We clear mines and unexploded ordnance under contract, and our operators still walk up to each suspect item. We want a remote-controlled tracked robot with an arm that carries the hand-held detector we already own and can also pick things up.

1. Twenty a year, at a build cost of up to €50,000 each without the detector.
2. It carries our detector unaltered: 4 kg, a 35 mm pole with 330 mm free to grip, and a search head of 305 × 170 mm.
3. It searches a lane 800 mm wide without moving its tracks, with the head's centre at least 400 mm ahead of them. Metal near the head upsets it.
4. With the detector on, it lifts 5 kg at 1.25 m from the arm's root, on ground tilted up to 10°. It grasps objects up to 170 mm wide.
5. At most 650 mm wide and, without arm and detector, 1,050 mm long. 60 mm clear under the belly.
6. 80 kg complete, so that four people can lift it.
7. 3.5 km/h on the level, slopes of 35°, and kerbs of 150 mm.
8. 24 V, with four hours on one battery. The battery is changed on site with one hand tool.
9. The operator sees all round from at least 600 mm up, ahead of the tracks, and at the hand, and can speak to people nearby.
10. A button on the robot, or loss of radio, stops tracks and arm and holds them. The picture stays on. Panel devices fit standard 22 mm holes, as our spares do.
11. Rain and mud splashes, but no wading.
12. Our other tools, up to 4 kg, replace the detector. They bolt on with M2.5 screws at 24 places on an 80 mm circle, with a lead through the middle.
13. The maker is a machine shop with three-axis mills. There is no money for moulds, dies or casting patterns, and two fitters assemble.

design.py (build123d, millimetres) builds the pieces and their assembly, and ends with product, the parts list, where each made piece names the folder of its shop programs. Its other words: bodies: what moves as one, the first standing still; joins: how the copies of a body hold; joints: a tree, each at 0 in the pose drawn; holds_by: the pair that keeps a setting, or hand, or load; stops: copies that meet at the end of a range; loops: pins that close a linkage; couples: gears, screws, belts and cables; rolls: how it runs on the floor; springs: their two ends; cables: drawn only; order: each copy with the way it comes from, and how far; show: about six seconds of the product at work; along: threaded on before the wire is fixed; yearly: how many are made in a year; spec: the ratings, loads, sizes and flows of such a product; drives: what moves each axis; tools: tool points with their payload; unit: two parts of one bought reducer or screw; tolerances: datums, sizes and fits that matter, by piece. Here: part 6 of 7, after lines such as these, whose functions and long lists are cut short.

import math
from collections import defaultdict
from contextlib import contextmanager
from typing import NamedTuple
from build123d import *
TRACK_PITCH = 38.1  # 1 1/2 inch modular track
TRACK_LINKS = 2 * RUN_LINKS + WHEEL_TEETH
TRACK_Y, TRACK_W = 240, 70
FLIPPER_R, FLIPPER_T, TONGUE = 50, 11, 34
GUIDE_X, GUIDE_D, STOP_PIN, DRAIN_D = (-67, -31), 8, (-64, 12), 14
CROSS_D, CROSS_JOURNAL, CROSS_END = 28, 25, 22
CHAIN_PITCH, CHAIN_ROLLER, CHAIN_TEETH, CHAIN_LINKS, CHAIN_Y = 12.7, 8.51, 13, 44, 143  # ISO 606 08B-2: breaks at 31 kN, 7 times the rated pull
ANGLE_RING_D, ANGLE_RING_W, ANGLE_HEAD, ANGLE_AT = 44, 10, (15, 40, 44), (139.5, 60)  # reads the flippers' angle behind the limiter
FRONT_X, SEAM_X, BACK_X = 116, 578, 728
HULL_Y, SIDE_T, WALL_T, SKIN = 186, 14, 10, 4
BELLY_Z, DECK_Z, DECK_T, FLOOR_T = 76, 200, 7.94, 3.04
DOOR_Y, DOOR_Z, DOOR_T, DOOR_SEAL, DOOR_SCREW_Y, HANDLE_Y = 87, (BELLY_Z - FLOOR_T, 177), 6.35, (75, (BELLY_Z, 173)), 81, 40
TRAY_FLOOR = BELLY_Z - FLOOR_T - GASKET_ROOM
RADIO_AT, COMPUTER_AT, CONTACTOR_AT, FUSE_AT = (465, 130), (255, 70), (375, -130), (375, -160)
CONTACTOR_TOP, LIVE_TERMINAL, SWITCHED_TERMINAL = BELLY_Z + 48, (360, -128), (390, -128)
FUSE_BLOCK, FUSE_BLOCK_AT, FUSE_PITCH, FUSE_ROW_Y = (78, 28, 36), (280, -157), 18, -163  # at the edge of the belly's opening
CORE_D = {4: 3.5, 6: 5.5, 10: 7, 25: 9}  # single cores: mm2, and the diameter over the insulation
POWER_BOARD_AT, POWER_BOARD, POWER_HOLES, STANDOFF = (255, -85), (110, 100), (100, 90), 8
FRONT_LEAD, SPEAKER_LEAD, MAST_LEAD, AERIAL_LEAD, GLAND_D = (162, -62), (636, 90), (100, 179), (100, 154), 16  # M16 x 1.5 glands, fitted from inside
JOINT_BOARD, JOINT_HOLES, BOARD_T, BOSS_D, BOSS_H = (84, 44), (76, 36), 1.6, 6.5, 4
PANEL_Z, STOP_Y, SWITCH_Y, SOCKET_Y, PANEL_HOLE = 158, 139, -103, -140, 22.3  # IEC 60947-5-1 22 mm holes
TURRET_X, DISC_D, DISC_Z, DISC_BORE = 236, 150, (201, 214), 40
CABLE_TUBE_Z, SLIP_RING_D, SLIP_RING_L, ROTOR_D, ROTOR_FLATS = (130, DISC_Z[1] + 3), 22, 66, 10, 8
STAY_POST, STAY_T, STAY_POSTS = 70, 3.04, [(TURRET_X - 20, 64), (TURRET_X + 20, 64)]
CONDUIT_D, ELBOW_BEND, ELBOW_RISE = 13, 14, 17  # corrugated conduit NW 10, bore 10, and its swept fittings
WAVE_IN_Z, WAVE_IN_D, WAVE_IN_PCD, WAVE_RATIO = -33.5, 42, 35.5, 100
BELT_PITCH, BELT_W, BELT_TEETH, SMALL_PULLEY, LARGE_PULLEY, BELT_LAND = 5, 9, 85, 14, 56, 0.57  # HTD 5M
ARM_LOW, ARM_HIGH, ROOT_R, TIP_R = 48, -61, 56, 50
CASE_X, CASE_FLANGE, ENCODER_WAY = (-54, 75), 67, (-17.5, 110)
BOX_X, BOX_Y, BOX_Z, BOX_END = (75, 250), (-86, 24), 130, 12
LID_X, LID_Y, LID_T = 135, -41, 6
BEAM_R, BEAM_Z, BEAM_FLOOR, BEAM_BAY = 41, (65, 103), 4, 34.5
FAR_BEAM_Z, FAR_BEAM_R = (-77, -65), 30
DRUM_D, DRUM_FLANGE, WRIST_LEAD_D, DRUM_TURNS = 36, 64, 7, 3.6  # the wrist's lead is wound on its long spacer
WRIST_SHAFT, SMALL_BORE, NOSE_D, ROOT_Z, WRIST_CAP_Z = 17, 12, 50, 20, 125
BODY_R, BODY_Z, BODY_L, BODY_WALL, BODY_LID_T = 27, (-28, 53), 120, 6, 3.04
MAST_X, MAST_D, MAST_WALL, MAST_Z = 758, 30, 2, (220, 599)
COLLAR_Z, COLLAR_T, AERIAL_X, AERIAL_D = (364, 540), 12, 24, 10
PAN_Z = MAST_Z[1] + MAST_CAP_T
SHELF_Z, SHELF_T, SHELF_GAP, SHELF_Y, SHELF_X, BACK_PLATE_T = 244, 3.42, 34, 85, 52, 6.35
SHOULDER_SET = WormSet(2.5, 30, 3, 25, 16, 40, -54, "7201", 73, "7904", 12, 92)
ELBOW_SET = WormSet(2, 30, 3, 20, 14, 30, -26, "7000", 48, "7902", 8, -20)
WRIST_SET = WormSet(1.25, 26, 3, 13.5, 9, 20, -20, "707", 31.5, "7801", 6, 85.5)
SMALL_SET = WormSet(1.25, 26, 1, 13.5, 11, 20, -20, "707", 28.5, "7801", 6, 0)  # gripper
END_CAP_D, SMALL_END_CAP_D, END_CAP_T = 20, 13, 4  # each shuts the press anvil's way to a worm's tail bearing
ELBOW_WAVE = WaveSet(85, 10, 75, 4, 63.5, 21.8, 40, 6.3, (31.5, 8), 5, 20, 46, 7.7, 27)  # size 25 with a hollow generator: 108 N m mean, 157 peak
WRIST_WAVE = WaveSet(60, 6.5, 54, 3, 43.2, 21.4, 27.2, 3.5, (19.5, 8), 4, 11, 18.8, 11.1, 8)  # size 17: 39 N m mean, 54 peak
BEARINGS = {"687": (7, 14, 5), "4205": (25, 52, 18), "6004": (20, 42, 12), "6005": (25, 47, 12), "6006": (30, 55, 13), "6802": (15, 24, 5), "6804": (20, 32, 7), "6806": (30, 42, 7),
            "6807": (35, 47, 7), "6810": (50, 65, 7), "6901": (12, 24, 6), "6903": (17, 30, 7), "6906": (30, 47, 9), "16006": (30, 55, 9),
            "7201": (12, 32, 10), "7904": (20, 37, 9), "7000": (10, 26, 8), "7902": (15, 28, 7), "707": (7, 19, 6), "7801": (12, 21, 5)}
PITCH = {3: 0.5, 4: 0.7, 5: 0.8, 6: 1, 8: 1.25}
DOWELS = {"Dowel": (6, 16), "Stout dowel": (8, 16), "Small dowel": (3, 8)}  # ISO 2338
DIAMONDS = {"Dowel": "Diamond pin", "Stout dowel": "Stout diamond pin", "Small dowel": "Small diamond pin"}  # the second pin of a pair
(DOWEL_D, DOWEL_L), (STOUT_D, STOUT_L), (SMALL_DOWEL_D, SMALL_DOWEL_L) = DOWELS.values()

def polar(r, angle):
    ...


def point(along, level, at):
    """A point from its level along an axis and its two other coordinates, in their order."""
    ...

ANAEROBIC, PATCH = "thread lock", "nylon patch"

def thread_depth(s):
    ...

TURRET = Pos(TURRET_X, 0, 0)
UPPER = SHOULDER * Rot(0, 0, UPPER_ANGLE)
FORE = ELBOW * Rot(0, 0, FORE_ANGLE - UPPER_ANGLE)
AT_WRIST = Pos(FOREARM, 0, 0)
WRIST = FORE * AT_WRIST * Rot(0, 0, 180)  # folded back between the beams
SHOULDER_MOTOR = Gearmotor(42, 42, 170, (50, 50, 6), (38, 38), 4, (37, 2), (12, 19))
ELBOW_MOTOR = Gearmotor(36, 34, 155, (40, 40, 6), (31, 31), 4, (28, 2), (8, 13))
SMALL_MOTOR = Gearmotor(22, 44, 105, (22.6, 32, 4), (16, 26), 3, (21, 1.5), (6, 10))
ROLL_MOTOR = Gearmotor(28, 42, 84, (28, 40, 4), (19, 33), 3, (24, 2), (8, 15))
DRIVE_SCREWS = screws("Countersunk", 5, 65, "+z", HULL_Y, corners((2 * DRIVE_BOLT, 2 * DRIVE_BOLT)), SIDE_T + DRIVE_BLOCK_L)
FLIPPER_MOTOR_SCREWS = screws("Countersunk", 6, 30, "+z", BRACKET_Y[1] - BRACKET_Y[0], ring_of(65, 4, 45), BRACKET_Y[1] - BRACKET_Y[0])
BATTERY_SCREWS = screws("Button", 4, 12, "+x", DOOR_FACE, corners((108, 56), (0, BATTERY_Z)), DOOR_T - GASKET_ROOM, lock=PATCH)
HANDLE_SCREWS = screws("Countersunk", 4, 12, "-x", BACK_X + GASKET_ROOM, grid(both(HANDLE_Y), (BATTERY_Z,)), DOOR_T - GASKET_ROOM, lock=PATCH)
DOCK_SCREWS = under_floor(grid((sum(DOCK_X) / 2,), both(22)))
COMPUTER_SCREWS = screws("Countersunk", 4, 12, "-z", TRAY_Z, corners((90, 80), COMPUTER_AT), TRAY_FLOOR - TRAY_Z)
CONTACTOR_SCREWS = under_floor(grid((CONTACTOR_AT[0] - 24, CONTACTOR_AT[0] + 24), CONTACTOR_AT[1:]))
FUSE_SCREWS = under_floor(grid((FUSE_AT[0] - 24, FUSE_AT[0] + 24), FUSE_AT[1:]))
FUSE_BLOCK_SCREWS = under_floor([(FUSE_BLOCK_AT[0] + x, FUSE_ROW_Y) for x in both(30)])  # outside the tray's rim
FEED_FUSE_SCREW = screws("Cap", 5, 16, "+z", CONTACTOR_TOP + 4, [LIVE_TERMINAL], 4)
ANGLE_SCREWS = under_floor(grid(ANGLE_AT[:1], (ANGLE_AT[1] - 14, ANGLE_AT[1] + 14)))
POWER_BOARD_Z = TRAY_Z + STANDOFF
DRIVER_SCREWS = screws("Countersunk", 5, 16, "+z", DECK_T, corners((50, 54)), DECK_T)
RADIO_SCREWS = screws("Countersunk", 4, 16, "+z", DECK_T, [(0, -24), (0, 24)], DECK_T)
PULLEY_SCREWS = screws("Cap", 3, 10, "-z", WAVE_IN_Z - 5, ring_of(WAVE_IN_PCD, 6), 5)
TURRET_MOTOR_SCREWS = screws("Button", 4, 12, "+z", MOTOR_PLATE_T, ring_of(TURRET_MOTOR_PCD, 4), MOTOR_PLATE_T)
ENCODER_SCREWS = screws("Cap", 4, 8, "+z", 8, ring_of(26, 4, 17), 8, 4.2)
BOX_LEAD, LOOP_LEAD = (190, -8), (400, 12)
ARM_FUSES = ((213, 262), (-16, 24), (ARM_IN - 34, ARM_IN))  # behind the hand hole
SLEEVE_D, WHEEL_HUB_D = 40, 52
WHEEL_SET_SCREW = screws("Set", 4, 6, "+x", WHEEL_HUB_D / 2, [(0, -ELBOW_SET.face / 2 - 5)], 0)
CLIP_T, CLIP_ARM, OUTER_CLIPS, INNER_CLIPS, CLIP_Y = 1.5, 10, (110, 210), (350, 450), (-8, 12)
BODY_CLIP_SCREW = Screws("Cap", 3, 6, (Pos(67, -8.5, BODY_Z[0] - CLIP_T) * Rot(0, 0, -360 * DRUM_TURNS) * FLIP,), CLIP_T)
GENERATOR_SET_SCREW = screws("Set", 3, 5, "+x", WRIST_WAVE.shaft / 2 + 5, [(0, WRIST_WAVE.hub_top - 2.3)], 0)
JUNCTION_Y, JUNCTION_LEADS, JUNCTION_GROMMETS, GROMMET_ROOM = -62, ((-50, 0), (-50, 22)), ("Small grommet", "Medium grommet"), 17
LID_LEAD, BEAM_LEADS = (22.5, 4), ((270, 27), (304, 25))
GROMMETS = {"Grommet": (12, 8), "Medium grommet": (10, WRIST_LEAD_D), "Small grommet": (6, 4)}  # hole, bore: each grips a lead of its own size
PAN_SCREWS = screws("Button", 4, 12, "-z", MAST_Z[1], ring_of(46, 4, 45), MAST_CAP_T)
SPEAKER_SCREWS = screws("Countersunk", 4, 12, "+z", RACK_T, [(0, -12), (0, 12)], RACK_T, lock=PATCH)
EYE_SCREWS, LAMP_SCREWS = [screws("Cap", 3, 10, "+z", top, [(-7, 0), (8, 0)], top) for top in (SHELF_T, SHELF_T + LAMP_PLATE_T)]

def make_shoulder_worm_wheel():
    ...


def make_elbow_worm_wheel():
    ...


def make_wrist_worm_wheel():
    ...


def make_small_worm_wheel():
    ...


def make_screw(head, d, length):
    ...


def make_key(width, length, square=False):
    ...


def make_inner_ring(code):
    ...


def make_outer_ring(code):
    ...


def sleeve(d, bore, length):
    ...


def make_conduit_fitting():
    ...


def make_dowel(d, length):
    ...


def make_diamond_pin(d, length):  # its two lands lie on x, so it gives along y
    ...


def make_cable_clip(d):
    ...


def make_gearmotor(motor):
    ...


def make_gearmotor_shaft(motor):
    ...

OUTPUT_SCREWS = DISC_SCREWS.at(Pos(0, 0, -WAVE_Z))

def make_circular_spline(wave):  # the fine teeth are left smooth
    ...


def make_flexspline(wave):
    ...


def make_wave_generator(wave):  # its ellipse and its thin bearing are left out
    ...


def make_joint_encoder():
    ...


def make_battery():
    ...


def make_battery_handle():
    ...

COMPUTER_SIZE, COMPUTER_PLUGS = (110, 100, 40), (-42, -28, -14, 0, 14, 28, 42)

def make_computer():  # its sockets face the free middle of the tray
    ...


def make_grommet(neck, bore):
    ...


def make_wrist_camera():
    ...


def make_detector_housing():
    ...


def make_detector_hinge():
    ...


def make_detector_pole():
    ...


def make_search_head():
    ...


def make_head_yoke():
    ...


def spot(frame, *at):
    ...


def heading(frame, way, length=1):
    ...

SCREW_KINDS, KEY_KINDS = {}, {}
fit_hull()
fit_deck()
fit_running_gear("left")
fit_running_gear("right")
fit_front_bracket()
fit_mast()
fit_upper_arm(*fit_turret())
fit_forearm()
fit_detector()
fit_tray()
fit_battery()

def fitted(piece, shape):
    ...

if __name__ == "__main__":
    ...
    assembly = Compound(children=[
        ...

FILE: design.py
        *fitted("Medium grommet", make_grommet(*GROMMETS["Medium grommet"])),  # Medium grommet
        *fitted("Small grommet", make_grommet(*GROMMETS["Small grommet"])),  # Small grommet
        *fitted("Elbow flexspline", make_flexspline(ELBOW_WAVE)),  # Elbow flexspline
        *fitted("Elbow circular spline", make_circular_spline(ELBOW_WAVE)),  # Elbow circular spline
        *fitted("Elbow worm wheel", make_elbow_worm_wheel()),  # Elbow worm wheel
        *fitted("Elbow wave generator", make_wave_generator(ELBOW_WAVE)),  # Elbow wave generator
        *fitted("Elbow gearmotor", make_gearmotor(ELBOW_MOTOR)),  # Elbow gearmotor
        *fitted("Elbow gearmotor shaft", make_gearmotor_shaft(ELBOW_MOTOR)),  # Elbow gearmotor shaft
        *fitted("Conduit fitting", make_conduit_fitting()),  # Conduit fitting
        *fitted("Shoulder worm wheel", make_shoulder_worm_wheel()),  # Shoulder worm wheel
        *fitted("Encoder magnet", sleeve(8, 0, 3)),  # Encoder magnet
        *fitted("Shoulder gearmotor", make_gearmotor(SHOULDER_MOTOR)),  # Shoulder gearmotor
        *fitted("Shoulder gearmotor shaft", make_gearmotor_shaft(SHOULDER_MOTOR)),  # Shoulder gearmotor shaft
        *fitted("Joint encoder", make_joint_encoder()),  # Joint encoder
        *fitted("Standoff", sleeve(4.2, 3, STANDOFF)),  # Standoff
        *fitted("Wrist wave generator", make_wave_generator(WRIST_WAVE)),  # Wrist wave generator
        *fitted("Wrist worm wheel", make_wrist_worm_wheel()),  # Wrist worm wheel
        *fitted("Wrist flexspline", make_flexspline(WRIST_WAVE)),  # Wrist flexspline
        *fitted("Wrist circular spline", make_circular_spline(WRIST_WAVE)),  # Wrist circular spline
        *fitted("Wrist gearmotor", make_gearmotor(SMALL_MOTOR)),  # Wrist gearmotor
        *fitted("Wrist gearmotor shaft", make_gearmotor_shaft(SMALL_MOTOR)),  # Wrist gearmotor shaft
        *fitted("Small dowel", make_dowel(*DOWELS["Small dowel"])),  # Small dowel
        *fitted("Diamond pin", make_diamond_pin(*DOWELS["Dowel"])),  # Diamond pin
        *fitted("Stout diamond pin", make_diamond_pin(*DOWELS["Stout dowel"])),  # Stout diamond pin
        *fitted("Small diamond pin", make_diamond_pin(*DOWELS["Small dowel"])),  # Small diamond pin
        *fitted("Roll gearmotor", make_gearmotor(ROLL_MOTOR)),  # Roll gearmotor
        *fitted("Roll gearmotor shaft", make_gearmotor_shaft(ROLL_MOTOR)),  # Roll gearmotor shaft
        *fitted("Small worm wheel", make_small_worm_wheel()),  # Small worm wheel
        *fitted("Grip gearmotor", make_gearmotor(SMALL_MOTOR)),  # Grip gearmotor
        *fitted("Grip gearmotor shaft", make_gearmotor_shaft(SMALL_MOTOR)),  # Grip gearmotor shaft
        *fitted("Wrist camera", make_wrist_camera()),  # Wrist camera
        *fitted("Cable clip", make_cable_clip(8)),  # Cable clip
        *fitted("Small cable clip", make_cable_clip(WRIST_LEAD_D)),  # Small cable clip
        *fitted("Detector pole", make_detector_pole()),  # Detector pole
        *fitted("Detector housing", make_detector_housing()),  # Detector housing
        *fitted("Detector hinge", make_detector_hinge()),  # Detector hinge
        *fitted("Head yoke", make_head_yoke()),  # Head yoke
        *fitted("Search head", make_search_head()),  # Search head
        *fitted("Computer", make_computer()),  # Computer
        *fitted("Battery handle", make_battery_handle()),  # Battery handle
        *fitted("Battery", make_battery()),  # Battery
        *fitted("Bearing 6906 inner ring", make_inner_ring("6906")),  # Bearing 6906 inner ring
        *fitted("Bearing 6906 outer ring", make_outer_ring("6906")),  # Bearing 6906 outer ring
        *fitted("Bearing 6005 inner ring", make_inner_ring("6005")),  # Bearing 6005 inner ring
        *fitted("Bearing 6005 outer ring", make_outer_ring("6005")),  # Bearing 6005 outer ring
        *fitted("Bearing 16006 inner ring", make_inner_ring("16006")),  # Bearing 16006 inner ring
        *fitted("Bearing 16006 outer ring", make_outer_ring("16006")),  # Bearing 16006 outer ring
        *fitted("Bearing 6810 inner ring", make_inner_ring("6810")),  # Bearing 6810 inner ring
        *fitted("Bearing 6810 outer ring", make_outer_ring("6810")),  # Bearing 6810 outer ring
        *fitted("Bearing 6006 inner ring", make_inner_ring("6006")),  # Bearing 6006 inner ring
        *fitted("Bearing 6006 outer ring", make_outer_ring("6006")),  # Bearing 6006 outer ring
        *fitted("Bearing 6804 inner ring", make_inner_ring("6804")),  # Bearing 6804 inner ring
        *fitted("Bearing 6804 outer ring", make_outer_ring("6804")),  # Bearing 6804 outer ring
        *fitted("Bearing 6004 inner ring", make_inner_ring("6004")),  # Bearing 6004 inner ring
        *fitted("Bearing 6004 outer ring", make_outer_ring("6004")),  # Bearing 6004 outer ring
        *fitted("Bearing 7000 inner ring", make_inner_ring("7000")),  # Bearing 7000 inner ring
        *fitted("Bearing 7000 outer ring", make_outer_ring("7000")),  # Bearing 7000 outer ring
        *fitted("Bearing 7902 inner ring", make_inner_ring("7902")),  # Bearing 7902 inner ring
        *fitted("Bearing 7902 outer ring", make_outer_ring("7902")),  # Bearing 7902 outer ring
        *fitted("Bearing 7201 inner ring", make_inner_ring("7201")),  # Bearing 7201 inner ring
        *fitted("Bearing 7201 outer ring", make_outer_ring("7201")),  # Bearing 7201 outer ring
        *fitted("Bearing 6802 inner ring", make_inner_ring("6802")),  # Bearing 6802 inner ring
        *fitted("Bearing 6802 outer ring", make_outer_ring("6802")),  # Bearing 6802 outer ring
        *fitted("Bearing 7904 inner ring", make_inner_ring("7904")),  # Bearing 7904 inner ring
        *fitted("Bearing 7904 outer ring", make_outer_ring("7904")),  # Bearing 7904 outer ring
        *fitted("Bearing 707 inner ring", make_inner_ring("707")),  # Bearing 707 inner ring
        *fitted("Bearing 707 outer ring", make_outer_ring("707")),  # Bearing 707 outer ring
        *fitted("Bearing 6901 inner ring", make_inner_ring("6901")),  # Bearing 6901 inner ring
        *fitted("Bearing 6901 outer ring", make_outer_ring("6901")),  # Bearing 6901 outer ring
        *fitted("Bearing 7801 inner ring", make_inner_ring("7801")),  # Bearing 7801 inner ring
        *fitted("Bearing 7801 outer ring", make_outer_ring("7801")),  # Bearing 7801 outer ring
        *fitted("Bearing 6903 inner ring", make_inner_ring("6903")),  # Bearing 6903 inner ring
        *fitted("Bearing 6903 outer ring", make_outer_ring("6903")),  # Bearing 6903 outer ring
        *fitted("Bearing 6807 inner ring", make_inner_ring("6807")),  # Bearing 6807 inner ring
        *fitted("Bearing 6807 outer ring", make_outer_ring("6807")),  # Bearing 6807 outer ring
        *fitted("Bearing 6806 inner ring", make_inner_ring("6806")),  # Bearing 6806 inner ring
        *fitted("Bearing 6806 outer ring", make_outer_ring("6806")),  # Bearing 6806 outer ring
        *fitted("Bearing 4205 inner ring", make_inner_ring("4205")),  # Bearing 4205 inner ring
        *fitted("Bearing 4205 outer ring", make_outer_ring("4205")),  # Bearing 4205 outer ring
        *fitted("Bearing 687 inner ring", make_inner_ring("687")),  # Bearing 687 inner ring
        *fitted("Bearing 687 outer ring", make_outer_ring("687")),  # Bearing 687 outer ring
        *fitted("Key 4x4x10", make_key(4, 10)),  # Key 4x4x10
        *fitted("Key 4x4x14", make_key(4, 14)),  # Key 4x4x14
        *fitted("Key 4x4x16, square ends", make_key(4, 16, True)),  # Key 4x4x16, square ends
        *fitted("Key 5x5x14", make_key(5, 14)),  # Key 5x5x14
        *fitted("Key 5x5x45", make_key(5, 45)),  # Key 5x5x45
        *fitted("Key 6x6x12, square ends", make_key(6, 12, True)),  # Key 6x6x12, square ends
        *fitted("Key 6x6x32", make_key(6, 32)),  # Key 6x6x32
        *fitted("Key 6x6x56", make_key(6, 56)),  # Key 6x6x56
        *fitted("Key 8x7x32, square ends", make_key(8, 32, True)),  # Key 8x7x32, square ends
        *fitted("Button screw M3x10, thread lock", make_screw("Button", 3, 10)),  # Button screw M3x10, thread lock
        *fitted("Button screw M4x8, thread lock", make_screw("Button", 4, 8)),  # Button screw M4x8, thread lock
        *fitted("Button screw M4x12, thread lock", make_screw("Button", 4, 12)),  # Button screw M4x12, thread lock
        *fitted("Button screw M5x20, thread lock", make_screw("Button", 5, 20)),  # Button screw M5x20, thread lock
        *fitted("Cap screw M3x6, thread lock", make_screw("Cap", 3, 6)),  # Cap screw M3x6, thread lock
        *fitted("Cap screw M3x10, thread lock", make_screw("Cap", 3, 10)),  # Cap screw M3x10, thread lock
        *fitted("Cap screw M3x16, thread lock", make_screw("Cap", 3, 16)),  # Cap screw M3x16, thread lock
        *fitted("Cap screw M3x40, thread lock", make_screw("Cap", 3, 40)),  # Cap screw M3x40, thread lock
        *fitted("Cap screw M3x60, thread lock", make_screw("Cap", 3, 60)),  # Cap screw M3x60, thread lock
        *fitted("Cap screw M4x8, thread lock", make_screw("Cap", 4, 8)),  # Cap screw M4x8, thread lock
        *fitted("Cap screw M4x12, thread lock", make_screw("Cap", 4, 12)),  # Cap screw M4x12, thread lock
        *fitted("Cap screw M4x16, thread lock", make_screw("Cap", 4, 16)),  # Cap screw M4x16, thread lock
        *fitted("Cap screw M4x20, thread lock", make_screw("Cap", 4, 20)),  # Cap screw M4x20, thread lock
        *fitted("Cap screw M4x50, thread lock", make_screw("Cap", 4, 50)),  # Cap screw M4x50, thread lock
        *fitted("Cap screw M4x70, thread lock", make_screw("Cap", 4, 70)),  # Cap screw M4x70, thread lock
        *fitted("Cap screw M5x16, thread lock", make_screw("Cap", 5, 16)),  # Cap screw M5x16, thread lock
        *fitted("Cap screw M5x20, thread lock", make_screw("Cap", 5, 20)),  # Cap screw M5x20, thread lock
        *fitted("Cap screw M5x35, thread lock", make_screw("Cap", 5, 35)),  # Cap screw M5x35, thread lock
        *fitted("Cap screw M5x50, thread lock", make_screw("Cap", 5, 50)),  # Cap screw M5x50, thread lock
        *fitted("Cap screw M6x20, thread lock", make_screw("Cap", 6, 20)),  # Cap screw M6x20, thread lock
        *fitted("Cap screw M4x8, class 12.9, thread lock", make_screw("Cap", 4, 8)),  # Cap screw M4x8, class 12.9, thread lock
        *fitted("Cap screw M5x12, class 12.9, thread lock", make_screw("Cap", 5, 12)),  # Cap screw M5x12, class 12.9, thread lock
        *fitted("Cap screw M6x70, class 12.9, thread lock", make_screw("Cap", 6, 70)),  # Cap screw M6x70, class 12.9, thread lock
        *fitted("Countersunk screw M4x10, thread lock", make_screw("Countersunk", 4, 10)),  # Countersunk screw M4x10, thread lock
        *fitted("Countersunk screw M4x12, thread lock", make_screw("Countersunk", 4, 12)),  # Countersunk screw M4x12, thread lock
        *fitted("Countersunk screw M4x16, thread lock", make_screw("Countersunk", 4, 16)),  # Countersunk screw M4x16, thread lock
        *fitted("Countersunk screw M4x25, thread lock", make_screw("Countersunk", 4, 25)),  # Countersunk screw M4x25, thread lock
        *fitted("Countersunk screw M4x55, thread lock", make_screw("Countersunk", 4, 55)),  # Countersunk screw M4x55, thread lock
        *fitted("Countersunk screw M5x16, thread lock", make_screw("Countersunk", 5, 16)),  # Countersunk screw M5x16, thread lock
        *fitted("Countersunk screw M5x35, thread lock", make_screw("Countersunk", 5, 35)),  # Countersunk screw M5x35, thread lock
        *fitted("Countersunk screw M5x65, thread lock", make_screw("Countersunk", 5, 65)),  # Countersunk screw M5x65, thread lock
        *fitted("Countersunk screw M6x16, thread lock", make_screw("Countersunk", 6, 16)),  # Countersunk screw M6x16, thread lock
        *fitted("Countersunk screw M6x20, thread lock", make_screw("Countersunk", 6, 20)),  # Countersunk screw M6x20, thread lock
        *fitted("Countersunk screw M6x30, thread lock", make_screw("Countersunk", 6, 30)),  # Countersunk screw M6x30, thread lock
        *fitted("Flanged screw M4x8, thread lock", make_screw("Flanged", 4, 8)),  # Flanged screw M4x8, thread lock
        *fitted("Set screw M3x5, thread lock", make_screw("Set", 3, 5)),  # Set screw M3x5, thread lock
        *fitted("Set screw M4x6, thread lock", make_screw("Set", 4, 6)),  # Set screw M4x6, thread lock
        *fitted("Set screw M4x10, thread lock", make_screw("Set", 4, 10)),  # Set screw M4x10, thread lock
        *fitted("Button screw M4x12, nylon patch", make_screw("Button", 4, 12)),  # Button screw M4x12, nylon patch
        *fitted("Cap screw M4x20, nylon patch", make_screw("Cap", 4, 20)),  # Cap screw M4x20, nylon patch
        *fitted("Cap screw M5x16, nylon patch", make_screw("Cap", 5, 16)),  # Cap screw M5x16, nylon patch
        *fitted("Countersunk screw M4x12, nylon patch", make_screw("Countersunk", 4, 12)),  # Countersunk screw M4x12, nylon patch
    ])


# ================================================================ product
def made(material, finish, *names):
    return {name: {"folder": name.lower().replace(" ", "_").replace("-", "_"), "material": material, "finish": finish} for name in names}


def threads(*patterns, depth=0):
    """The tapped holes of a bought part."""
    return [{"male": False, "d": s.d, "pitch": PITCH[s.d], "from": spot(p, 0, 0, -s.grip), "to": spot(p, 0, 0, -s.grip - (depth or thread_depth(s)))} for s in patterns for p in s.places]


def thread(male, d, pitch, start, end):
    return [{"male": male, "d": d, "pitch": pitch, "from": [0, 0, start], "to": [0, 0, end]}]


def unit(name, material, **parts):
    """parts: piece = (finish, grams[, threads])"""
    return {piece.replace("_", " "): {"bought": name, "material": material, "finish": finish, "grams": grams, **({"threads": tapped_holes[0]} if tapped_holes else {})}
            for piece, (finish, grams, *tapped_holes) in parts.items()}


def wave_set(joint, size, *grams, **generator):
    parts = (("circular spline", "cast iron", {}), ("flexspline", "alloy steel", {}), ("wave generator", "bearing steel", generator))
    return {f"{joint} {part}": {"bought": f"strain wave reducer, cup component set {size}", "material": material, "finish": "bright steel", "grams": g, **more} for (part, material, more), g in zip(parts, grams)}


def stock_wheel(piece, gears, bore, **more):
    name = f"throated worm wheel, module {gears.module:g}, {gears.teeth} teeth, for a {gears.starts}-start worm, bore {bore}"
    return {piece: {"bought": name, "material": "phosphor bronze", "finish": "bronze", **more}}


def bought_screw(head, d, length, grade, lock):
    if head == "Flanged":
        return {"bought": f"flanged button head screw ISO 7380-2, M{d} x {length}", "material": "steel", "finish": "zinc steel", "grams": 1.4, "threads": thread(True, d, PITCH[d], 0, -length)}
    standard = {"Cap": "ISO4762", "Button": "ISO7380", "Countersunk": "ISO10642", "Set": "ISO4026"}[head]
    return {"bought": f"{standard} M{d}x{length} {grade}".rstrip() + " with nylon patch" * (lock == PATCH)}


def bought_bearing(code):
    if code in ("6004", "6005", "6802", "6804", "6901", "6903"):
        return {"bought": "BEARING " + code}
    kind = {"4": "double-row sealed ball bearing", "7": "angular contact ball bearing"}.get(code[0], "sealed ball bearing")
    return {"bought": "{} {}, {} x {} x {}".format(kind, code, *BEARINGS[code]), "material": "bearing steel", "finish": "bright steel"}


ALLOY, BLASTED, BLACK, GREEN, GREY = "aluminium 6061-T6", "aluminium", "#1b1a1c paint", "#232a20 plastic", "#c9c9c6 paint"
PIECES = {
    **made(ALLOY, BLASTED, "Deck", "Floor", "Service tray", "Battery hatch", "Battery rail", "Left front side", "Right front side", "Left rear side", "Right rear side", "Front wall", "Rear wall",
           "Bulkhead", "Bumper", "Flipper motor bracket", "Flipper motor saddle", "Flipper outrigger", "Drive block", "Sprocket wheel", "Idler wheel", "Wheel ring", "Chain spacer", "Chain shim",
           "Turret motor plate", "Turret pulley", "Turret disc", "Cable tube", "Slip ring stay", "Pedestal upright", "Pedestal barrel", "Barrel cap",
           "Left arm plate", "Right arm plate", "Lower web", "Upper web", "Shoulder case", "Worm cap", "Grease lid", "Shoulder cover", "Shoulder cap", "Shoulder bearing cup",
           "Arm box", "Arm box lid", "Arm box end", "Plug cover", "Elbow case", "Elbow barrel", "Elbow sleeve", "Long elbow spacer", "Short elbow spacer",
           "Forearm beam", "Forearm cover", "Forearm strut", "Wrist case", "Wrist bush", "Wrist nose", "Wrist cover", "Short wrist spacer", "Long wrist spacer",
           "Tool base", "Tool mount", "Clamp base", "Clamp cap", "Wrist body", "Wrist lid", "Junction box", "Roll housing", "Roll cap", "Roll spindle", "Palm", "Finger",
           "Mast bracket", "Mast foot", "Mast gusset", "Mast tube", "Mast cap", "Mast collar", "Mast camera block", "Rack top", "Rack leg", "Camera back plate", "Upper shelf", "Lower shelf", "Lamp plate",
           "Seam bar"),
    **made("aluminium 7075-T6", BLASTED, "Drive link", "Guide link", "Shoulder trunnion"),
    **made(ALLOY, "#1b1a1c anodised", "Flipper block", "Flipper nose plate", "Flipper tail plate", "Flipper cover", "Fork tie"),
    **made(ALLOY, BLACK, "Idler axle"),
    **made("alloy steel 42CrMo4", "zinc steel", "Sprocket shaft", "Flipper shaft"),  # all 42CrMo4 is bar bought quenched and tempered (+QT)
    **made("alloy steel 42CrMo4", "steel", "Driving sprocket", "Shoulder shaft", "Flexspline ring", "Elbow shaft", "Wrist shaft", "Wrist wheel shaft",
           "Shoulder worm", "Elbow worm", "Wrist worm", "Small worm", "Roll gear", "Roll pinion", "Drive pin"),
    **made("spring steel", "zinc steel", "Take-up spring"),
    **made("stainless steel 303", "stainless steel", "End washer", "Flipper cap", "Small washer", "Link pin"),
    **made("phosphor bronze", "bronze", "Palm bush"),
    **made("rubber NBR", "black rubber", "Finger pad", "Tray gasket", "Hatch gasket", "Arm box gasket", "Forearm gasket"),
    **made("FR4", "green plastic", "Joint board", "Power board"),
    **{piece: bought_screw(*kind) for piece, kind in SCREW_KINDS.items()},
    **{piece: {"bought": f"parallel key DIN6885 {'AB'[square]} {width} x {min(width, 7)} x {length}, steel C45", "material": "steel C45", "finish": "bright steel"}
       for piece, (width, length, square) in KEY_KINDS.items()},
    **{f"Bearing {code} {ring} ring": bought_bearing(code) for code in BEARINGS for ring in ("inner", "outer")},
    "Standoff": {"bought": f"STANDOFF M3x{STANDOFF}"},
    "Clinch nut": {"bought": "CLINCH M4"},
    "Cable gland": {"bought": f"GLAND M{GLAND_D}"},
    **{piece: {"bought": f"ISO2338 {d}x{length}"} for piece, (d, length) in DOWELS.items()},
    **{DIAMONDS[piece]: {"bought": f"diamond locating pin {d} x {length}, hardened and ground, shank p6, head g6", "material": "steel", "finish": "bright steel"} for piece, (d, length) in DOWELS.items()},
    "Encoder magnet": {"bought": "MAGNET 8x3"},
    **unit("rotary shaft seal 25 x 40 x 7, type AS, nbr", "rubber", Shaft_seal=("black rubber", 12)),
    **unit(f"sealing end cap {END_CAP_D} x {END_CAP_T}, nbr", "rubber", End_cap=("black rubber", 2)),
    **unit(f"sealing end cap {SMALL_END_CAP_D} x {END_CAP_T}, nbr", "rubber", Small_end_cap=("black rubber", 1)),
    **unit("aluminium round spacer M4 x 42, plain, outside 8", "aluminium", Motor_spacer=("aluminium", 4)),
    **unit("aluminium round spacer M3 x 34, threaded, outside 6", "aluminium", Shelf_post=("aluminium", 2, thread(False, 3, 0.5, 0, SHELF_GAP))),
    **unit(f"aluminium round spacer M4 x {STAY_POST}, threaded, outside 8", "aluminium", Stay_post=("aluminium", 7, thread(False, 4, 0.7, 0, 14) + thread(False, 4, 0.7, STAY_POST, STAY_POST - 14))),
    **unit(f"stainless round spacer M4 x {FLIPPER_T}, plain, outside {GUIDE_D}", "stainless steel 303", Guide_bush=("stainless steel", 3)),
    **unit(f"bow handle, {2 * HANDLE_Y} between holes, M4", "aluminium", Battery_handle=("black paint", 24, threads(HANDLE_SCREWS))),
    **unit("conduit fitting M16 x 1.5, straight, for conduit NW 10", "pa6", Conduit_fitting=("black plastic", 5, thread(True, 16, 1.5, 0, -8))),
    **unit("conduit fitting M16 x 1.5, elbow, for conduit NW 10", "pa6", Conduit_elbow=("black plastic", 7, thread(True, 16, 1.5, 0, -8))),
    **{piece: {"bought": f"rubber grommet, blind, for a {neck} mm hole, {neck} x {bore}, 3 mm panel", "material": "rubber", "finish": "black rubber", "grams": 0.5, "flexible": True}
       for piece, (neck, bore) in GROMMETS.items()},  # the skin is pierced smaller than the lead, and seals on it
    **unit("P-clip 8 mm, nylon, M3", "pa6", Cable_clip=("black plastic", 1)),
    **unit(f"P-clip {WRIST_LEAD_D} mm, nylon, M3", "pa6", Small_cable_clip=("black plastic", 1)),
    **unit(f"modular rubber track, {TRACK_LINKS} links of {TRACK_PITCH} mm, {TRACK_W} wide, with cleats and guide horns", "rubber", Track=("black rubber", 2900)),
    **unit(f"roller chain 08B-2, duplex, {CHAIN_LINKS} pitches", "steel", Chain=("steel", 750)),
    **unit(f"multi-plate torque limiter, set to 175 N m, with sprocket 08B-2, {CHAIN_TEETH} teeth, bore 25, keyway 8", "steel C45", Chain_sprocket=("steel", 710)),
    **unit(f"magnetic ring for an absolute encoder, bore {CROSS_D}", "aluminium", Flipper_encoder_ring=("black paint", 26)),
    **unit("read head for an absolute magnetic ring, 17 bit, SSI on RS-422, 5 V", "aluminium", Flipper_encoder=("black paint", 45, threads(ANGLE_SCREWS))),
    **unit(f"timing belt round-tooth 5 mm, 9 wide, endless, {BELT_TEETH * BELT_PITCH} long, {BELT_TEETH} teeth", "rubber", Turret_belt=("black rubber", 13)),
    **unit(f"timing pulley HTD 5M, {SMALL_PULLEY} teeth, 9 mm belt, bore 8, keyway", "aluminium", Motor_pulley=("aluminium", 9)),
    **unit("strain wave reducer, hollow unit 25, 100 to 1, 67 N m, bore 29", "alloy steel", Reducer_housing=("grey steel", 1428),
           Reducer_output=("bright steel", 420, threads(OUTPUT_SCREWS)), Reducer_input=("bright steel", 200, threads(PULLEY_SCREWS))),
    **unit("right-angle DC gear motor 24 V 400 W, 25 to 1, 118 rpm, 28 N m, hollow output 20, with brake 2 N m and encoder", "steel",
           Track_gearmotor=("grey paint", 2900, threads(DRIVE_SCREWS)), Track_gearmotor_output=("bright steel", 180)),
    **unit("planetary DC gear motor 24 V 150 W, 900 to 1, 3.4 rpm, 120 N m, 180 N m short-term, with brake 0.4 N m and encoder", "steel",
           Flipper_gearmotor=("grey steel", 3300, threads(FLIPPER_MOTOR_SCREWS)), Flipper_gearmotor_shaft=("bright steel", 180)),
    **unit("flat DC servo motor 24 V 90 W, 2200 rpm, 0.39 N m, with brake 0.4 N m and absolute encoder", "steel",
           Turret_motor=("black paint", 640, threads(TURRET_MOTOR_SCREWS)), Turret_motor_shaft=("bright steel", 12)),
    **wave_set("Shoulder", "32, 100 to 1, 137 N m", 445, 178, 267),
    **wave_set("Elbow", "25 with hollow generator, 100 to 1, 67 N m", 210, 84, 126),
    **wave_set("Wrist", "17, 100 to 1, 24 N m", 75, 30, 45, threads=threads(GENERATOR_SET_SCREW, depth=5)),
    **stock_wheel("Shoulder worm wheel", SHOULDER_SET, SMALL_BORE),
    **stock_wheel("Elbow worm wheel", ELBOW_SET, SLEEVE_D, threads=threads(WHEEL_SET_SCREW, depth=6)),
    **stock_wheel("Wrist worm wheel", WRIST_SET, SMALL_BORE),
    **stock_wheel("Small worm wheel", SMALL_SET, SMALL_BORE),
    **unit("planetary DC gear motor 24 V 200 W, 3.5 to 1, 2500 rpm, 0.7 N m, with brake 0.4 N m and encoder", "steel", Shoulder_gearmotor=("grey steel", 900), Shoulder_gearmotor_shaft=("bright steel", 26)),
    **unit("planetary DC gear motor 24 V 120 W, 3.5 to 1, 3330 rpm, 0.3 N m, with brake 0.2 N m, absolute encoder and built-in CAN servo drive, IP65", "steel",
           Elbow_gearmotor=("grey steel", 620), Elbow_gearmotor_shaft=("bright steel", 9)),
    **unit("planetary DC gear motor 24 V 60 W, 3.8 to 1, 4330 rpm, 0.11 N m, with brake 0.1 N m and encoder", "steel", Wrist_gearmotor=("grey steel", 190), Wrist_gearmotor_shaft=("bright steel", 5)),
    **unit("planetary DC gear motor 24 V 20 W, 230 to 1, 24 rpm, 5 N m, with brake 0.1 N m and absolute encoder", "steel", Roll_gearmotor=("grey steel", 270), Roll_gearmotor_shaft=("bright steel", 16)),
    **unit("planetary DC gear motor 24 V 30 W, 100 to 1, 75 rpm, 2.6 N m, with brake 0.1 N m and encoder", "steel", Grip_gearmotor=("grey steel", 210), Grip_gearmotor_shaft=("bright steel", 5)),
    **unit("absolute magnetic encoder 36 mm, multi-turn, 14 + 12 bit, SSI on RS-422, 5 V", "aluminium", Joint_encoder=("black paint", 30, threads(ENCODER_SCREWS))),
    **unit("capsule slip ring 22 mm, 4 rings of 10 A and 20 of 2 A, for CAN and video", "pa6", Slip_ring=("black plastic", 45), Slip_ring_rotor=("black plastic", 15)),
    **unit("lithium-ion battery pack 25.2 V 40 Ah, 120 A, 200 A peak, with protection board, thermistor and blind-mate socket", "abs", Battery=("blue plastic", 6200, threads(BATTERY_SCREWS))),
    **unit("blind-mate battery connector, floating, 2 poles of 150 A and 3 of 15 A", "pa6", Battery_dock=("black plastic", 110, threads(DOCK_SCREWS))),
    **unit("fanless embedded computer 12 V 15 W with CAN, Ethernet and four video inputs", "aluminium", Computer=("black paint", 520, threads(COMPUTER_SCREWS))),
    **unit("DC contactor 24 V coil 4 W, 150 A, with mirror contact", "pa6", Contactor=("black plastic", 190, threads(CONTACTOR_SCREWS, FEED_FUSE_SCREW))),
    **unit("bolt-down fuse 100 A 32 V in its holder", "pa6", Main_fuse=("black plastic", 45, threads(FUSE_SCREWS))),
    **unit("fuse block with three maxi blade fuses, 40 A each, 32 V, common input 120 A, covered studs", "pa6", Fuse_block=("black plastic", 120, threads(FUSE_BLOCK_SCREWS))),
    **unit("blade fuse 7.5 A 32 V in a terminal-mount holder, M5", "pa6", Feed_fuse=("black plastic", 12)),
    **unit("sealed fuse box with through terminals and three mini blade fuses, 15 A, 10 A and 7.5 A, 32 V", "pa6", Arm_fuse_box=("black plastic", 65)),
    **unit("DC servo drive 24 V, 25 A, 50 A peak, CAN, with brake output, brake chopper and enable input", "aluminium", Track_driver=("black paint", 280, threads(DRIVER_SCREWS))),
    **unit("video and data radio 12 V 8 W, with a fail-safe stop contact and a reset contact", "aluminium", Radio=("aluminium", 130, threads(RADIO_SCREWS))),
    **unit("rod aerial 10 x 188 with lead", "abs", Aerial=("white plastic", 25)),
    **unit("emergency stop button 22 mm, one-piece body, 40 mm head, 2 NC", "pa6", Stop_button=("black plastic", 24, thread(True, 22, 1.5, 0, -14)), Stop_button_head=("red plastic", 14)),
    **unit("key switch 22 mm, one-piece body, 1 NO, 24 V 3 A", "pa6", Key_switch=("black plastic", 40, thread(True, 22, 1.5, 0, -14))),
    **unit("charging socket 22 mm, 3 pins, 15 A, with cap", "pa6", Charging_socket=("black plastic", 25, thread(True, 22, 1.5, 0, -14))),
    **unit("panel nut M22 x 1.5", "pa6", Panel_nut=("grey plastic", 4, thread(False, 22, 1.5, 0, 6))),
    **unit("pan-tilt zoom camera 12 V 12 W, with its two servo motors, 2 N m, 60 degrees a second", "aluminium",
           Pan_base=(GREY, 330, threads(PAN_SCREWS.at(Pos(0, 0, -PAN_Z)))), Pan_yoke=(GREY, 620), Tilt_camera=(GREY, 330), Tilt_camera_hood=("black plastic", 30)),

    **unit("drive camera 12 V 1.5 W", "aluminium", Front_camera=(GREY, 70, threads(EYE_SCREWS)), Front_camera_lens=("black plastic", 10)),
    **unit("LED lamp 12 V 5 W", "aluminium", Lamp=(GREY, 65, threads(EYE_SCREWS)), Lamp_lens=("black plastic", 10)),
    **unit("bullet camera 26 mm, 12 V 1 W", "aluminium", Mast_camera=("black paint", 18)),
    **unit("box camera 12 V 1.5 W with foot", "aluminium", Wrist_camera=(GREY, 70)),
    **unit("weatherproof loudspeaker 8 ohm 3 W", "abs", Loudspeaker=("black plastic", 90, threads(SPEAKER_SCREWS))),
    **unit("hand-held dual-sensor mine detector, metal detector and ground radar, with its own battery", "abs", Detector_housing=(GREEN, 1900), Detector_hinge=("black plastic", 10),
           Detector_pole=("#17161a plastic", 750), Head_yoke=("#1b1d19 plastic", 110), Search_head=("#22211a plastic", 1230)),
}


def hinge(name, on, frame, moves=None, way="+z", **more):
    return {"name": name, "type": "hinge", "on": on, "moves": moves or name, "at": spot(frame), "axis": heading(frame, way), **more}


def drive(joint, motor, rated, peak, speed, shaft=None, **more):
    return {"joint": joint, "by": [motor, shaft or motor.replace("-", " shaft-")], "rated": rated, "peak": peak, "speed": speed, **more}


def dowel_holes(along, level, points, d=STOUT_D):
    """Dowels that locate together with a second dowel or a pilot go in only if their holes are held close."""
    return [{"at": [round(v, 3) for v in point(along, level, at)], "d": d, "size": "H7", "position": 0.022} for at in points]


def two_stages(joint, name, wave, worm_ratio):
    wheel, worm_body = name.lower() + " wheel", name.lower() + " worm"
    return [{"follows": wheel, "drive": joint, "ratio": wave, "between": [name + " wave generator-1", name + (" circular spline-1" if wave < -WAVE_RATIO else " flexspline-1")], "unit": True},
            {"follows": worm_body, "drive": wheel, "ratio": worm_ratio, "between": [name + " worm-1", name + " worm wheel-1"]}]


def lead(d, *runs, finish="black rubber"):
    """runs: (body, frame, point, point, ...), the cable's way from end to end."""
    way = [(body, Vector(spot(frame, *at))) for body, frame, *points in runs for at in points]
    legs = [(b - a).normalized() for (_, a), (_, b) in zip(way, way[1:])]
    tangents = [(a + b).normalized() for a, b in zip(legs[:1] + legs, legs + legs[-1:])]
    return {"d": d, "finish": finish, "through": [[body, list(at), [round(v, 3) for v in along]] for (body, at), along in zip(way, tangents)]}


def in_hull(*points):
    return "hull", Pos(), *points


def in_arm(*points):
    return "upper arm", UPPER, *points


def in_forearm(*points):
    return "forearm", FORE, *points


def in_wrist(*points):
    return "wrist", WRIST, *points


def on_power_board(x, y, *rise):
    """From a socket of the power board, straight up."""
    return [(POWER_BOARD_AT[0] + x, POWER_BOARD_AT[1] + y, POWER_BOARD_Z + BOARD_T + h) for h in (0, *rise)]


def on_fuse_block(stud):
    """From the rear: the common input, then the outlets to left driver, right driver and power board."""
    return FUSE_BLOCK_AT[0] + (1.5 - stud) * FUSE_PITCH, FUSE_ROW_Y, BELLY_Z + FUSE_BLOCK[2]


def at_computer(socket):
    x, face = COMPUTER_AT[0] + COMPUTER_PLUGS[socket], COMPUTER_AT[1] - COMPUTER_SIZE[1] / 2
    return [(x, face + 4, TRAY_FLOOR + 20), (x, face - 14, TRAY_FLOOR + 20)]


def rearward(socket, lane):
    """From the computer in a slack bow over the flipper motor, and through the bulkhead."""
    x = COMPUTER_AT[0] + COMPUTER_PLUGS[socket]
    return [*at_computer(socket), (x + 16, -20 - lane, 100), (300 + lane, -32, 126), (312 + lane, -14, 164), (350, 30 + lane, 180), (392, 70 + lane, 176), (425, 76 + lane, 168)]


RED, STEEL = "red rubber", "bright steel"
WALL_TOP, LID_TOP, BEAM_BOARD_TOP = FRONT_X + WALL_T + BOSS_H + BOARD_T, BOX_Z - LID_T - BOSS_H - BOARD_T, BEAM_Z[0] + STANDOFF + BOARD_T
MOUTH_Z, (BEAM_IN, BEAM_OUT) = CABLE_TUBE_Z[1] + ELBOW_RISE, [(*at, 80) for at in BEAM_LEADS]  # the sheaths end here, and their cores go on
FIRST_CONDUIT = [("turret", TURRET, (ELBOW_BEND + 6, 0, MOUTH_Z), (48, -2, 247), (62, -6, 270), (76, -10, 292), (107, -15, 327)),
                 ("upper arm", Pos(), (379, -18, 368), (380, -20, 406), (350, -21, 444), (305, -21, 474), (264, -21, 489)), in_arm((122, ARM_HIGH - 16, 21))]
SECOND_CONDUIT = [(274, ARM_HIGH - 16, 21), (290, -104, 21), (322, -110, 21), (352, -102, 21), (382, -87, 21), (432 - ELBOW_BEND - 6, ARM_HIGH - ELBOW_RISE, 21)]
TURRET_BEND = [(ELBOW_BEND * (1 - math.cos(a)), 0, MOUTH_Z - ELBOW_BEND * (1 - math.sin(a))) for a in (0, math.pi / 4, math.pi / 2)]
ARM_BEND = [(432 - x, ARM_HIGH + CABLE_TUBE_Z[1] - z, 21) for x, _, z in TURRET_BEND[::-1]]
COIL = [(36 + 2.5 * k, *polar(12, 180 + 90 * k)) for k in range(1, 16)]  # four loose turns take up the roll's half turn each way
STRUT_LEADS = (CLIP_Y[0] + CLIP_ARM, FAR_BEAM_Z[0] - CLIP_T - 4), (CLIP_Y[1] + CLIP_ARM, FAR_BEAM_Z[1] + CLIP_T + WRIST_LEAD_D / 2)
DRUM_STEPS, DRUM_Z = round(10 * DRUM_TURNS), (STRUT_LEADS[1][1], BODY_Z[0] - 2.3 - WRIST_LEAD_D / 2)
# The turns lie closest with the wrist folded. Its 280 degrees open them from 22 to 28 in radius, so nothing pulls on the clips at their ends
DRUM_COIL = [(*polar(STRUT_LEADS[1][0], 90 - 360 * DRUM_TURNS * k / DRUM_STEPS), DRUM_Z[0] + (DRUM_Z[1] - DRUM_Z[0]) * k / DRUM_STEPS) for k in range(DRUM_STEPS + 1)]
# Supply rails
#   25.2 V, 100 A, 25 mm2 silicone: battery (120 A, 200 A peak, with its own protection), dock, main fuse, contactor (150 A), fuse block.
#     The controller holds the sum to 100 A. Each minus lead has the section of its plus.
#   25.2 V switched, a 40 A fuse each, 10 mm2 silicone: fuse block to the two track drivers (25 A, 50 A peak); each feeds its gear motor, brake and encoder.
#     Their CAN and run line come from the power board's J10.
#   25.2 V switched, 40 A fuse, XT60, 6 mm2 silicone: fuse block to the power board (30 A), which has two fused outlets, each with CAN and the run line beside it.
#     15 A, XT30, 2.5 mm2 ETFE: the two joint boards on the front wall, for the turret motor (4.5 A) and the flipper motor (7.4 A, 10.4 A peak).
#     20 A, XT60, 4 mm2 ETFE: through the slip ring (two 10 A rings in parallel a pole) and the first conduit to the arm's fuse box; 16 A with every joint at its rating.
#       15 A, 2.5 mm2 ETFE: the shoulder's board in the arm box. 10 A, 1 mm2: the elbow's drive, which is built into its motor.
#       7.5 A, 0.75 mm2: through the second conduit and the elbow loop to the boards of grip, roll and wrist, one after the other, in the forearm beam.
#       Only the cores of the roll and grip motors and of the wrist camera cross the wrist.
#   Each joint board (H-bridge of 11 A, brake switch, quadrature input, SSI on RS-422) serves one motor, its brake and its encoders.
#   CAN, 250 kbit/s: terminated at its far ends, the right track driver and the wrist's board.
#   Stop circuit: key, stop button and the radio's fail-safe contact hold a relay in, and that the contactor, once 4.7 ohm has precharged the bus to 14.3 V;
#     an empty pack of 21 V brings it to 15.9 V against 15 W of idling drives. Once the relay has dropped, only the operator's reset brings it back,
#     and only if the contactor's mirror contact shows it open. The button's second contact breaks the run line, which turns off each driver
#     and shuts each brake. The pan-tilt camera, of 2 N m, stays live so that the operator can see.
#   12 V, 2 x 3 A: converters on the power board, fed ahead of the contactor through 7.5 A on its terminal, 5 A on the board and the key switch.
#     One feeds computer, radio and loudspeaker (26 W). The other (26 W) has three sockets: lamps and front camera, the mast's two cameras,
#     and through 0.5 A the wrist camera. Each pair runs in its video lead's sheath.
#   The computer takes the video and drives CAN, the radio and the loudspeaker. The charging socket goes to the battery's dock.
#   The detector runs on its own battery; its audio and data reach the computer through the arm's cables.
# A cable of several cores is one lead here. Those to tray and deck are 150 longer, and this slack, the lugs and the ties are left out
CABLES = [
    lead(CORE_D[25], in_hull((444, -30, 100), (445, -76, 104), (440, -110, 133), (421, -136, 141), (404, -154, 125), (396, -160, 100)), finish=RED),  # dock to fuse
    lead(CORE_D[25], in_hull((354, -160, 100), (351, -170, 115), (351, -175, 147), (353, -162, 165), (355, -141, 169), (357, -123, 158), (359, -116, 140), (360, -118, 124)), finish=RED),  # fuse to contactor
    lead(CORE_D[25], in_hull((*SWITCHED_TERMINAL, CONTACTOR_TOP), (388, -129, 159), (366, -142, 183), (335, -158, 176), (313, -163, 145), on_fuse_block(0)), finish=RED),  # contactor to fuse block
    lead(CORE_D[10], in_hull(on_fuse_block(1), (298, -162, 146), (318, -144, 174), (352, -112, 174), (425, -90, 166), (470, -82, 176), (498, -80, 180)), finish=RED),  # fuse block to left driver
    lead(CORE_D[10], in_hull(on_fuse_block(2), (282, -167, 150), (304, -153, 181), (335, -108, 182), (388, -64, 177), (407, -12, 167), (427, 16, 168), (459, 52, 181), (498, 62, 180)),
         finish=RED),  # fuse block to right driver
    *[lead(CORE_D[10], in_hull((442, s * 12, 116), (442, s * 20, 146), (450, s * 36, 172), (472, s * 48, 180), (498, s * 50, 180))) for s in (-1, 1)],  # dock's minus to the drivers
    *[lead(7, in_hull((580, s * 108, 180), (574, s * 134, 178), (552, s * 146, 168), (532, s * 128, 158), (526, s * 108, 140))) for s in (-1, 1)],  # drivers to track motors
    lead(CORE_D[6], in_hull(on_fuse_block(3), (256, -156, 131), (266, -135, 140), (286, -116, 126), *on_power_board(43, -13, 16)[::-1]), finish=RED),  # fuse block to power board
    lead(CORE_D[6], in_hull((438, -30, 88), (439, -68, 94), (425, -98, 102), (390, -106, 88), (348, -104, 93), (324, -98, 107), (307, -93, 101), *on_power_board(43, -6))),  # dock's minus to power board
    lead(6, in_hull((345, -138, 104), (322, -134, 110), (301, -126, 104), *on_power_board(39, -36))),  # contactor's coil and mirror contact, and the fused feed, 0.75 mm2
    lead(2, in_hull((353, -140, 134), (344, -139, 131), (334, -137, 117), (322, -134, 110)), finish=RED),  # that feed, from its fuse into the sheath
    lead(5, in_hull(*on_power_board(20, -41, 18), (296, -136, 122), (336, -140, 152), (425, -140, 156), (600, -152, 156), (668, -110, 160), (702, SWITCH_Y, PANEL_Z))),  # key switch
    lead(4, in_hull((702, SWITCH_Y + 5, PANEL_Z + 4), (680, -88, 170), (668, -56, 180), (664, 0, 182), (660, 80, 170), (672, 128, 160), (702, STOP_Y, PANEL_Z))),  # on to the stop button
    lead(4, in_hull(*on_power_board(3.5, -41, 18), (284, -108, 116), (326, -84, 166), (376, -20, 184), (396, 60, 184), (412, 86, 171), (430, 92, 169), (446, 104, 170))),  # radio's stop and reset contacts
    lead(5, in_hull((702, SOCKET_Y, PANEL_Z), (660, -144, 152), (560, -152, 150), (480, -126, 152), (447, -76, 148), (442, -38, 138), (442, -24, 116))),  # charging socket
    lead(4, in_hull(*on_power_board(43, 25, 18), (305, -48, 130), (318, -36, 166), (350, -28, 180), (390, -22, 178), (425, -18, 169), (460, -20, 176), (498, -42, 184))),  # CAN and run line to the left driver
    lead(4, in_hull((546, 36, 180), (546, 0, 176), (546, -36, 180))),  # on to the right driver
    lead(5, in_hull(*on_power_board(22.5, 40), (274, -39, 98), (260, -20, 102), *at_computer(3)[::-1])),  # power board to computer
    lead(7, in_hull(*on_power_board(-41, -24, 16), (198, -108, 120), (176, -104, 140), (156, -100, 162), (WALL_TOP, -99, 166))),  # power board to turret's board, 2 x 2.5 mm2
    lead(4, in_hull(*on_power_board(-35, -9, 16), (200, -94, 122), (176, -93, 136), (154, -93, 160), (WALL_TOP, -93, 166))),  # CAN and run line beside it
    lead(7, in_hull((WALL_TOP, -99, 153), (144, -91, 148), (155, -67, 141), (158, -30, 143), (165, -3, 154), (151, 18, 164), (WALL_TOP, 25, 166))),  # both on to the flippers' board
    lead(6, in_hull((WALL_TOP, -33, 160), (152, -34, 158), (178, -46, 158), (190, -70, 163), (203, -90, 166))),  # turret motor
    lead(6, in_hull((WALL_TOP, 91, 160), (160, 92, 166), (240, 84, 166), (310, 50, 172), (350, -20, 178), (364, -60, 174), (366, -76, 146))),  # flipper motor
    lead(3, in_hull((ANGLE_AT[0], 50, BELLY_Z + ANGLE_HEAD[2]), (144, 48, 129), (156, 44, 142), (159, 41, 162), (150, 39, 176), (WALL_TOP, 39, 178))),  # flippers' encoder
    lead(5, in_hull(*rearward(6, 12), (440, 90, 168), (456, 98, 176))),  # radio
    lead(5, in_hull((493, 146, 180), (540, 156, 184), (600, 146, 176), (646, 112, 158), (670, 101, 154), (690, *AERIAL_LEAD), (BACK_X + 4, *AERIAL_LEAD), (754, 97, 162), (778, 78, 184), (794, 44, 206),
                    (797, 20, 234), (791, 6, 280), (MAST_X + AERIAL_X, 0, 335), (MAST_X + AERIAL_X, 0, COLLAR_Z[0]))),  # aerial
    lead(5, in_hull(*rearward(5, 0), (470, 80, 156), (590, 80, 154), (626, 70, 168), (650, 84, 179), (672, *MAST_LEAD), (690, *MAST_LEAD), (BACK_X + 4, *MAST_LEAD), (756, 88, 181), (766, 54, 182), (761, 20, 180),
                    (MAST_X, 1, 196), (MAST_X, 0, 230), (MAST_X - 7.5, 0, 560), (MAST_X - 7.5, 0, PAN_Z))),  # pan-tilt camera, over the battery's way
    lead(3, in_hull((MAST_X - 7, 0, PAN_Z), (MAST_X - 7, 0, 579), (MAST_X - 11, 0, 570.5), (MAST_X - 20, 0, 568))),  # mast camera, fed from its base
    lead(5, in_hull(*rearward(4, 6), (470, 88, 156), (590, 90, 150), (618, 90, 146), (*SPEAKER_LEAD, 162), (*SPEAKER_LEAD, 170), (*SPEAKER_LEAD, DECK_Z - 4), (*SPEAKER_LEAD, DECK_Z + 4),
                    (636, 76, 220), (634, 44, 226), (637, 22, 238), (651, 10, 246))),  # loudspeaker
    lead(7, in_hull(*at_computer(0), (204, -18, 102), (184, -42, 126), (167, -57, 144), (*FRONT_LEAD, 162), (*FRONT_LEAD, 170), (*FRONT_LEAD, DECK_Z - 4), (*FRONT_LEAD, DECK_Z + 8), (152, -58, 230), (130, -42, 234), (112, -26, 227), (90, -8, 226))),  # front camera, with the lamps' pair in its sheath
    lead(4, in_hull(*on_power_board(-41.5, 27, 14), (202, -52, 112), (184, -42, 126))),  # lamps' pair, into that sheath
    lead(4, in_hull(*on_power_board(-44.5, 14.5, 18), (220, -58, 118), (248, -38, 122), (272, -30, 118), rearward(5, 0)[3])),  # mast cameras' pair, into their lead's sheath
    lead(4, in_hull((130, -42, 234), (112, -46, 226), (94, -44, 226))),  # left lamp
    lead(4, in_hull((94, -42, 220), (102, -26, 217), (103, 0, 217), (102, 26, 217), (94, 44, 222))),  # on to the right lamp
    *[lead(CORE_D[4], in_hull(*on_power_board(-17.6 + y, 39), (235 + y, -43, 98), (220 + y, -32, 106), (206 + y, -18, 96), (214 + y / 2, y - 3, 84), (229, y, 88), (TURRET_X, y, 104), (TURRET_X, y, 117)), finish=finish)
      for y, finish in ((3.6, RED), (-3.6, "black rubber"))],  # arm's supply to the slip ring; each core is crimped to the tails of two rings
    lead(3, in_hull(*on_power_board(-33, 44), (224, -37, 94), (230, -22, 98), (235, -6, 102), (TURRET_X, 0, 117))),  # its CAN and run line
    lead(3, in_hull(*at_computer(2)[:1], (240, 10, 93), (239, 2, 104), (TURRET_X + 3, 0, 117))),  # its video and detector pairs
    lead(2.5, in_hull(*on_power_board(-31, 34, 16), (225, -42, 111), (227, -26, 112), (229, -14, 102), (232, -3, 104), (TURRET_X - 3, 0, 117))),  # wrist camera's pair
    *[lead(d, ("turret", TURRET, (0, y, CABLE_TUBE_Z[0] + SLIP_RING_L), *[(x, y, z) for x, _, z in TURRET_BEND]), *FIRST_CONDUIT,
           in_arm((122, -46, 21), (134, -18, 21), (160, 3 + y, 25), (190, 12 + y, 29), (ARM_FUSES[0][0], 13 + y, 30)))
      for d, y in ((CORE_D[4], -3.6), (4.5, 0), (CORE_D[4], 3.6))],  # the supply's two cores and the signals, from the slip ring through the first conduit to sealed plugs at the fuse box
    lead(CONDUIT_D, *FIRST_CONDUIT),
    lead(7, in_arm((ARM_FUSES[0][0], -8, 28), (203, -8, 31), (193, -8, 41), (*BOX_LEAD, 54), (*BOX_LEAD, 64), (185, -9, 79), (171, -11, 90), (157, -13, 101), (152, -14, LID_TOP))),  # shoulder's board, 2 x 2.5 mm2 and the signals
    lead(5, in_arm((219, -8, LID_TOP), (221, -10, 104), (227, -20, 94), (230, -30, 92))),  # shoulder motor
    lead(3, in_arm((167, -26, LID_TOP), (160, -28, 112), (142, -30.5, 111.5), (104, -30.5, 111.5), (89, -30, 111), (83, -24, 110), (76, *ENCODER_WAY), (68, *ENCODER_WAY), (36, *ENCODER_WAY), (24, -12, 112), (16, -8, 115))),  # shoulder encoder
    lead(6, in_arm((226, ARM_FUSES[1][0], 28), (230, -31, 20), (246, -40, -2), (272, -40, -18), (305, -40, -20))),  # elbow motor's drive
    *[lead(d, in_arm((252, ARM_FUSES[1][0], 28 + z), (257, -24, 26 + z), (270, -35, 22 + z), (274, -50, 21 + z), *[(x, y, 21 + z) for x, y, _ in SECOND_CONDUIT + ARM_BEND], (432, -40, 21), (426, -16, 10), (416, -4, -8)))
      for d, z in ((2, -3.3), (4.5, 0), (2, 3.3))],  # the forearm's two cores and the signals, through the second conduit to the plug of the elbow loop
    lead(CONDUIT_D, in_arm(*SECOND_CONDUIT)),
    lead(8, in_arm((416, -4, -8), (404, 8, -30), (*LOOP_LEAD, -50), (*LOOP_LEAD, -58), (*LOOP_LEAD, -68), (420, 0, -94), (470, -40, -92), (510, -62, -90), (543, -52, -88), (566, -29, -88), (574, -3, -88), (567, 27, -88)),
         in_forearm((22, -59, -88), (53, -41, -88), (72, -16, -86), *[(x + dx, *STRUT_LEADS[0]) for x in OUTER_CLIPS for dx in (-16, -6, 6, 16)], (246, 10, -85), (261, 28, -84), (268, 39, -66),
                    (270, 37, -30), (270, 31, 15), (*BEAM_LEADS[0], 50), (*BEAM_LEADS[0], 64), BEAM_IN)),  # elbow loop, outside the strut's sweep; along the strut; under the folded gripper into the beam
    lead(14, in_forearm((22, -59, -88), (53, -41, -88)), finish=STEEL),  # its inline plug
    lead(5, in_forearm(BEAM_IN, (264, 26, 92), (248, 23, 98), (190, 20, 98), (140, 10, 98), (124, 7, 92), (119, 6, BEAM_BOARD_TOP))),  # supply, CAN and run line to the grip's board
    *[lead(5, in_forearm((x0, -7, BEAM_BOARD_TOP), (x0 + 5, -7, 92), (x0 + 21, -8, 98), ((x0 + x1) / 2, y / 2 - 5, 98), (x1 - 21, y - 2, 98), (x1 - 5, y, 92), (x1, y, BEAM_BOARD_TOP)))
      for x0, x1, y in ((119, 206, 6), (206, 339, -6))],  # on to the boards of roll and wrist
    *[lead(3, in_forearm((x, 0, BEAM_BOARD_TOP), (x + 3, 3, 88), (x + 14, 11, 93), (292, 20, 94), (301, 24, 90), BEAM_OUT)) for x in (185, 272)],  # grip and roll motors' cores, into the wrist's lead
    *[lead(2, in_forearm((x, 18, BEAM_BOARD_TOP), (x + 2, 18, 85), (x + 10, 19, 91), (280, 23, 93), (294, 23, 93), (301, 24, 90), BEAM_OUT)) for x in (146, 233)],  # their encoders' cores, likewise
    lead(3, in_forearm(BEAM_IN, (275, 26, 92), (287, 24, 98), (299, 25, 92), BEAM_OUT)),  # wrist camera's pairs, likewise
    lead(WRIST_LEAD_D, in_forearm(BEAM_OUT, (*BEAM_LEADS[1], 64), (*BEAM_LEADS[1], 56), (304, 28, 25), (304, 29, -10), (305, 28, -38), (313, 25, -54), *[(x + dx, *STRUT_LEADS[1]) for x in INNER_CLIPS for dx in (-18, -6, 6, 18)]),
         ("forearm", FORE * AT_WRIST, *DRUM_COIL[:-1]), ("wrist", FORE * AT_WRIST, DRUM_COIL[-1]), ("wrist", WRIST * BODY_CLIP_SCREW.places[0], *[(x, -CLIP_ARM, WRIST_LEAD_D / 2) for x in (18, 6, -6, -18)]),
         in_wrist((98, -41, -27), (113, -48, -6), (107, -51, 14), (86, -51, 22), (60, -50, 22), (32, *JUNCTION_LEADS[1]))),  # wrist's lead: across to the strut, round the drum, and to the junction box
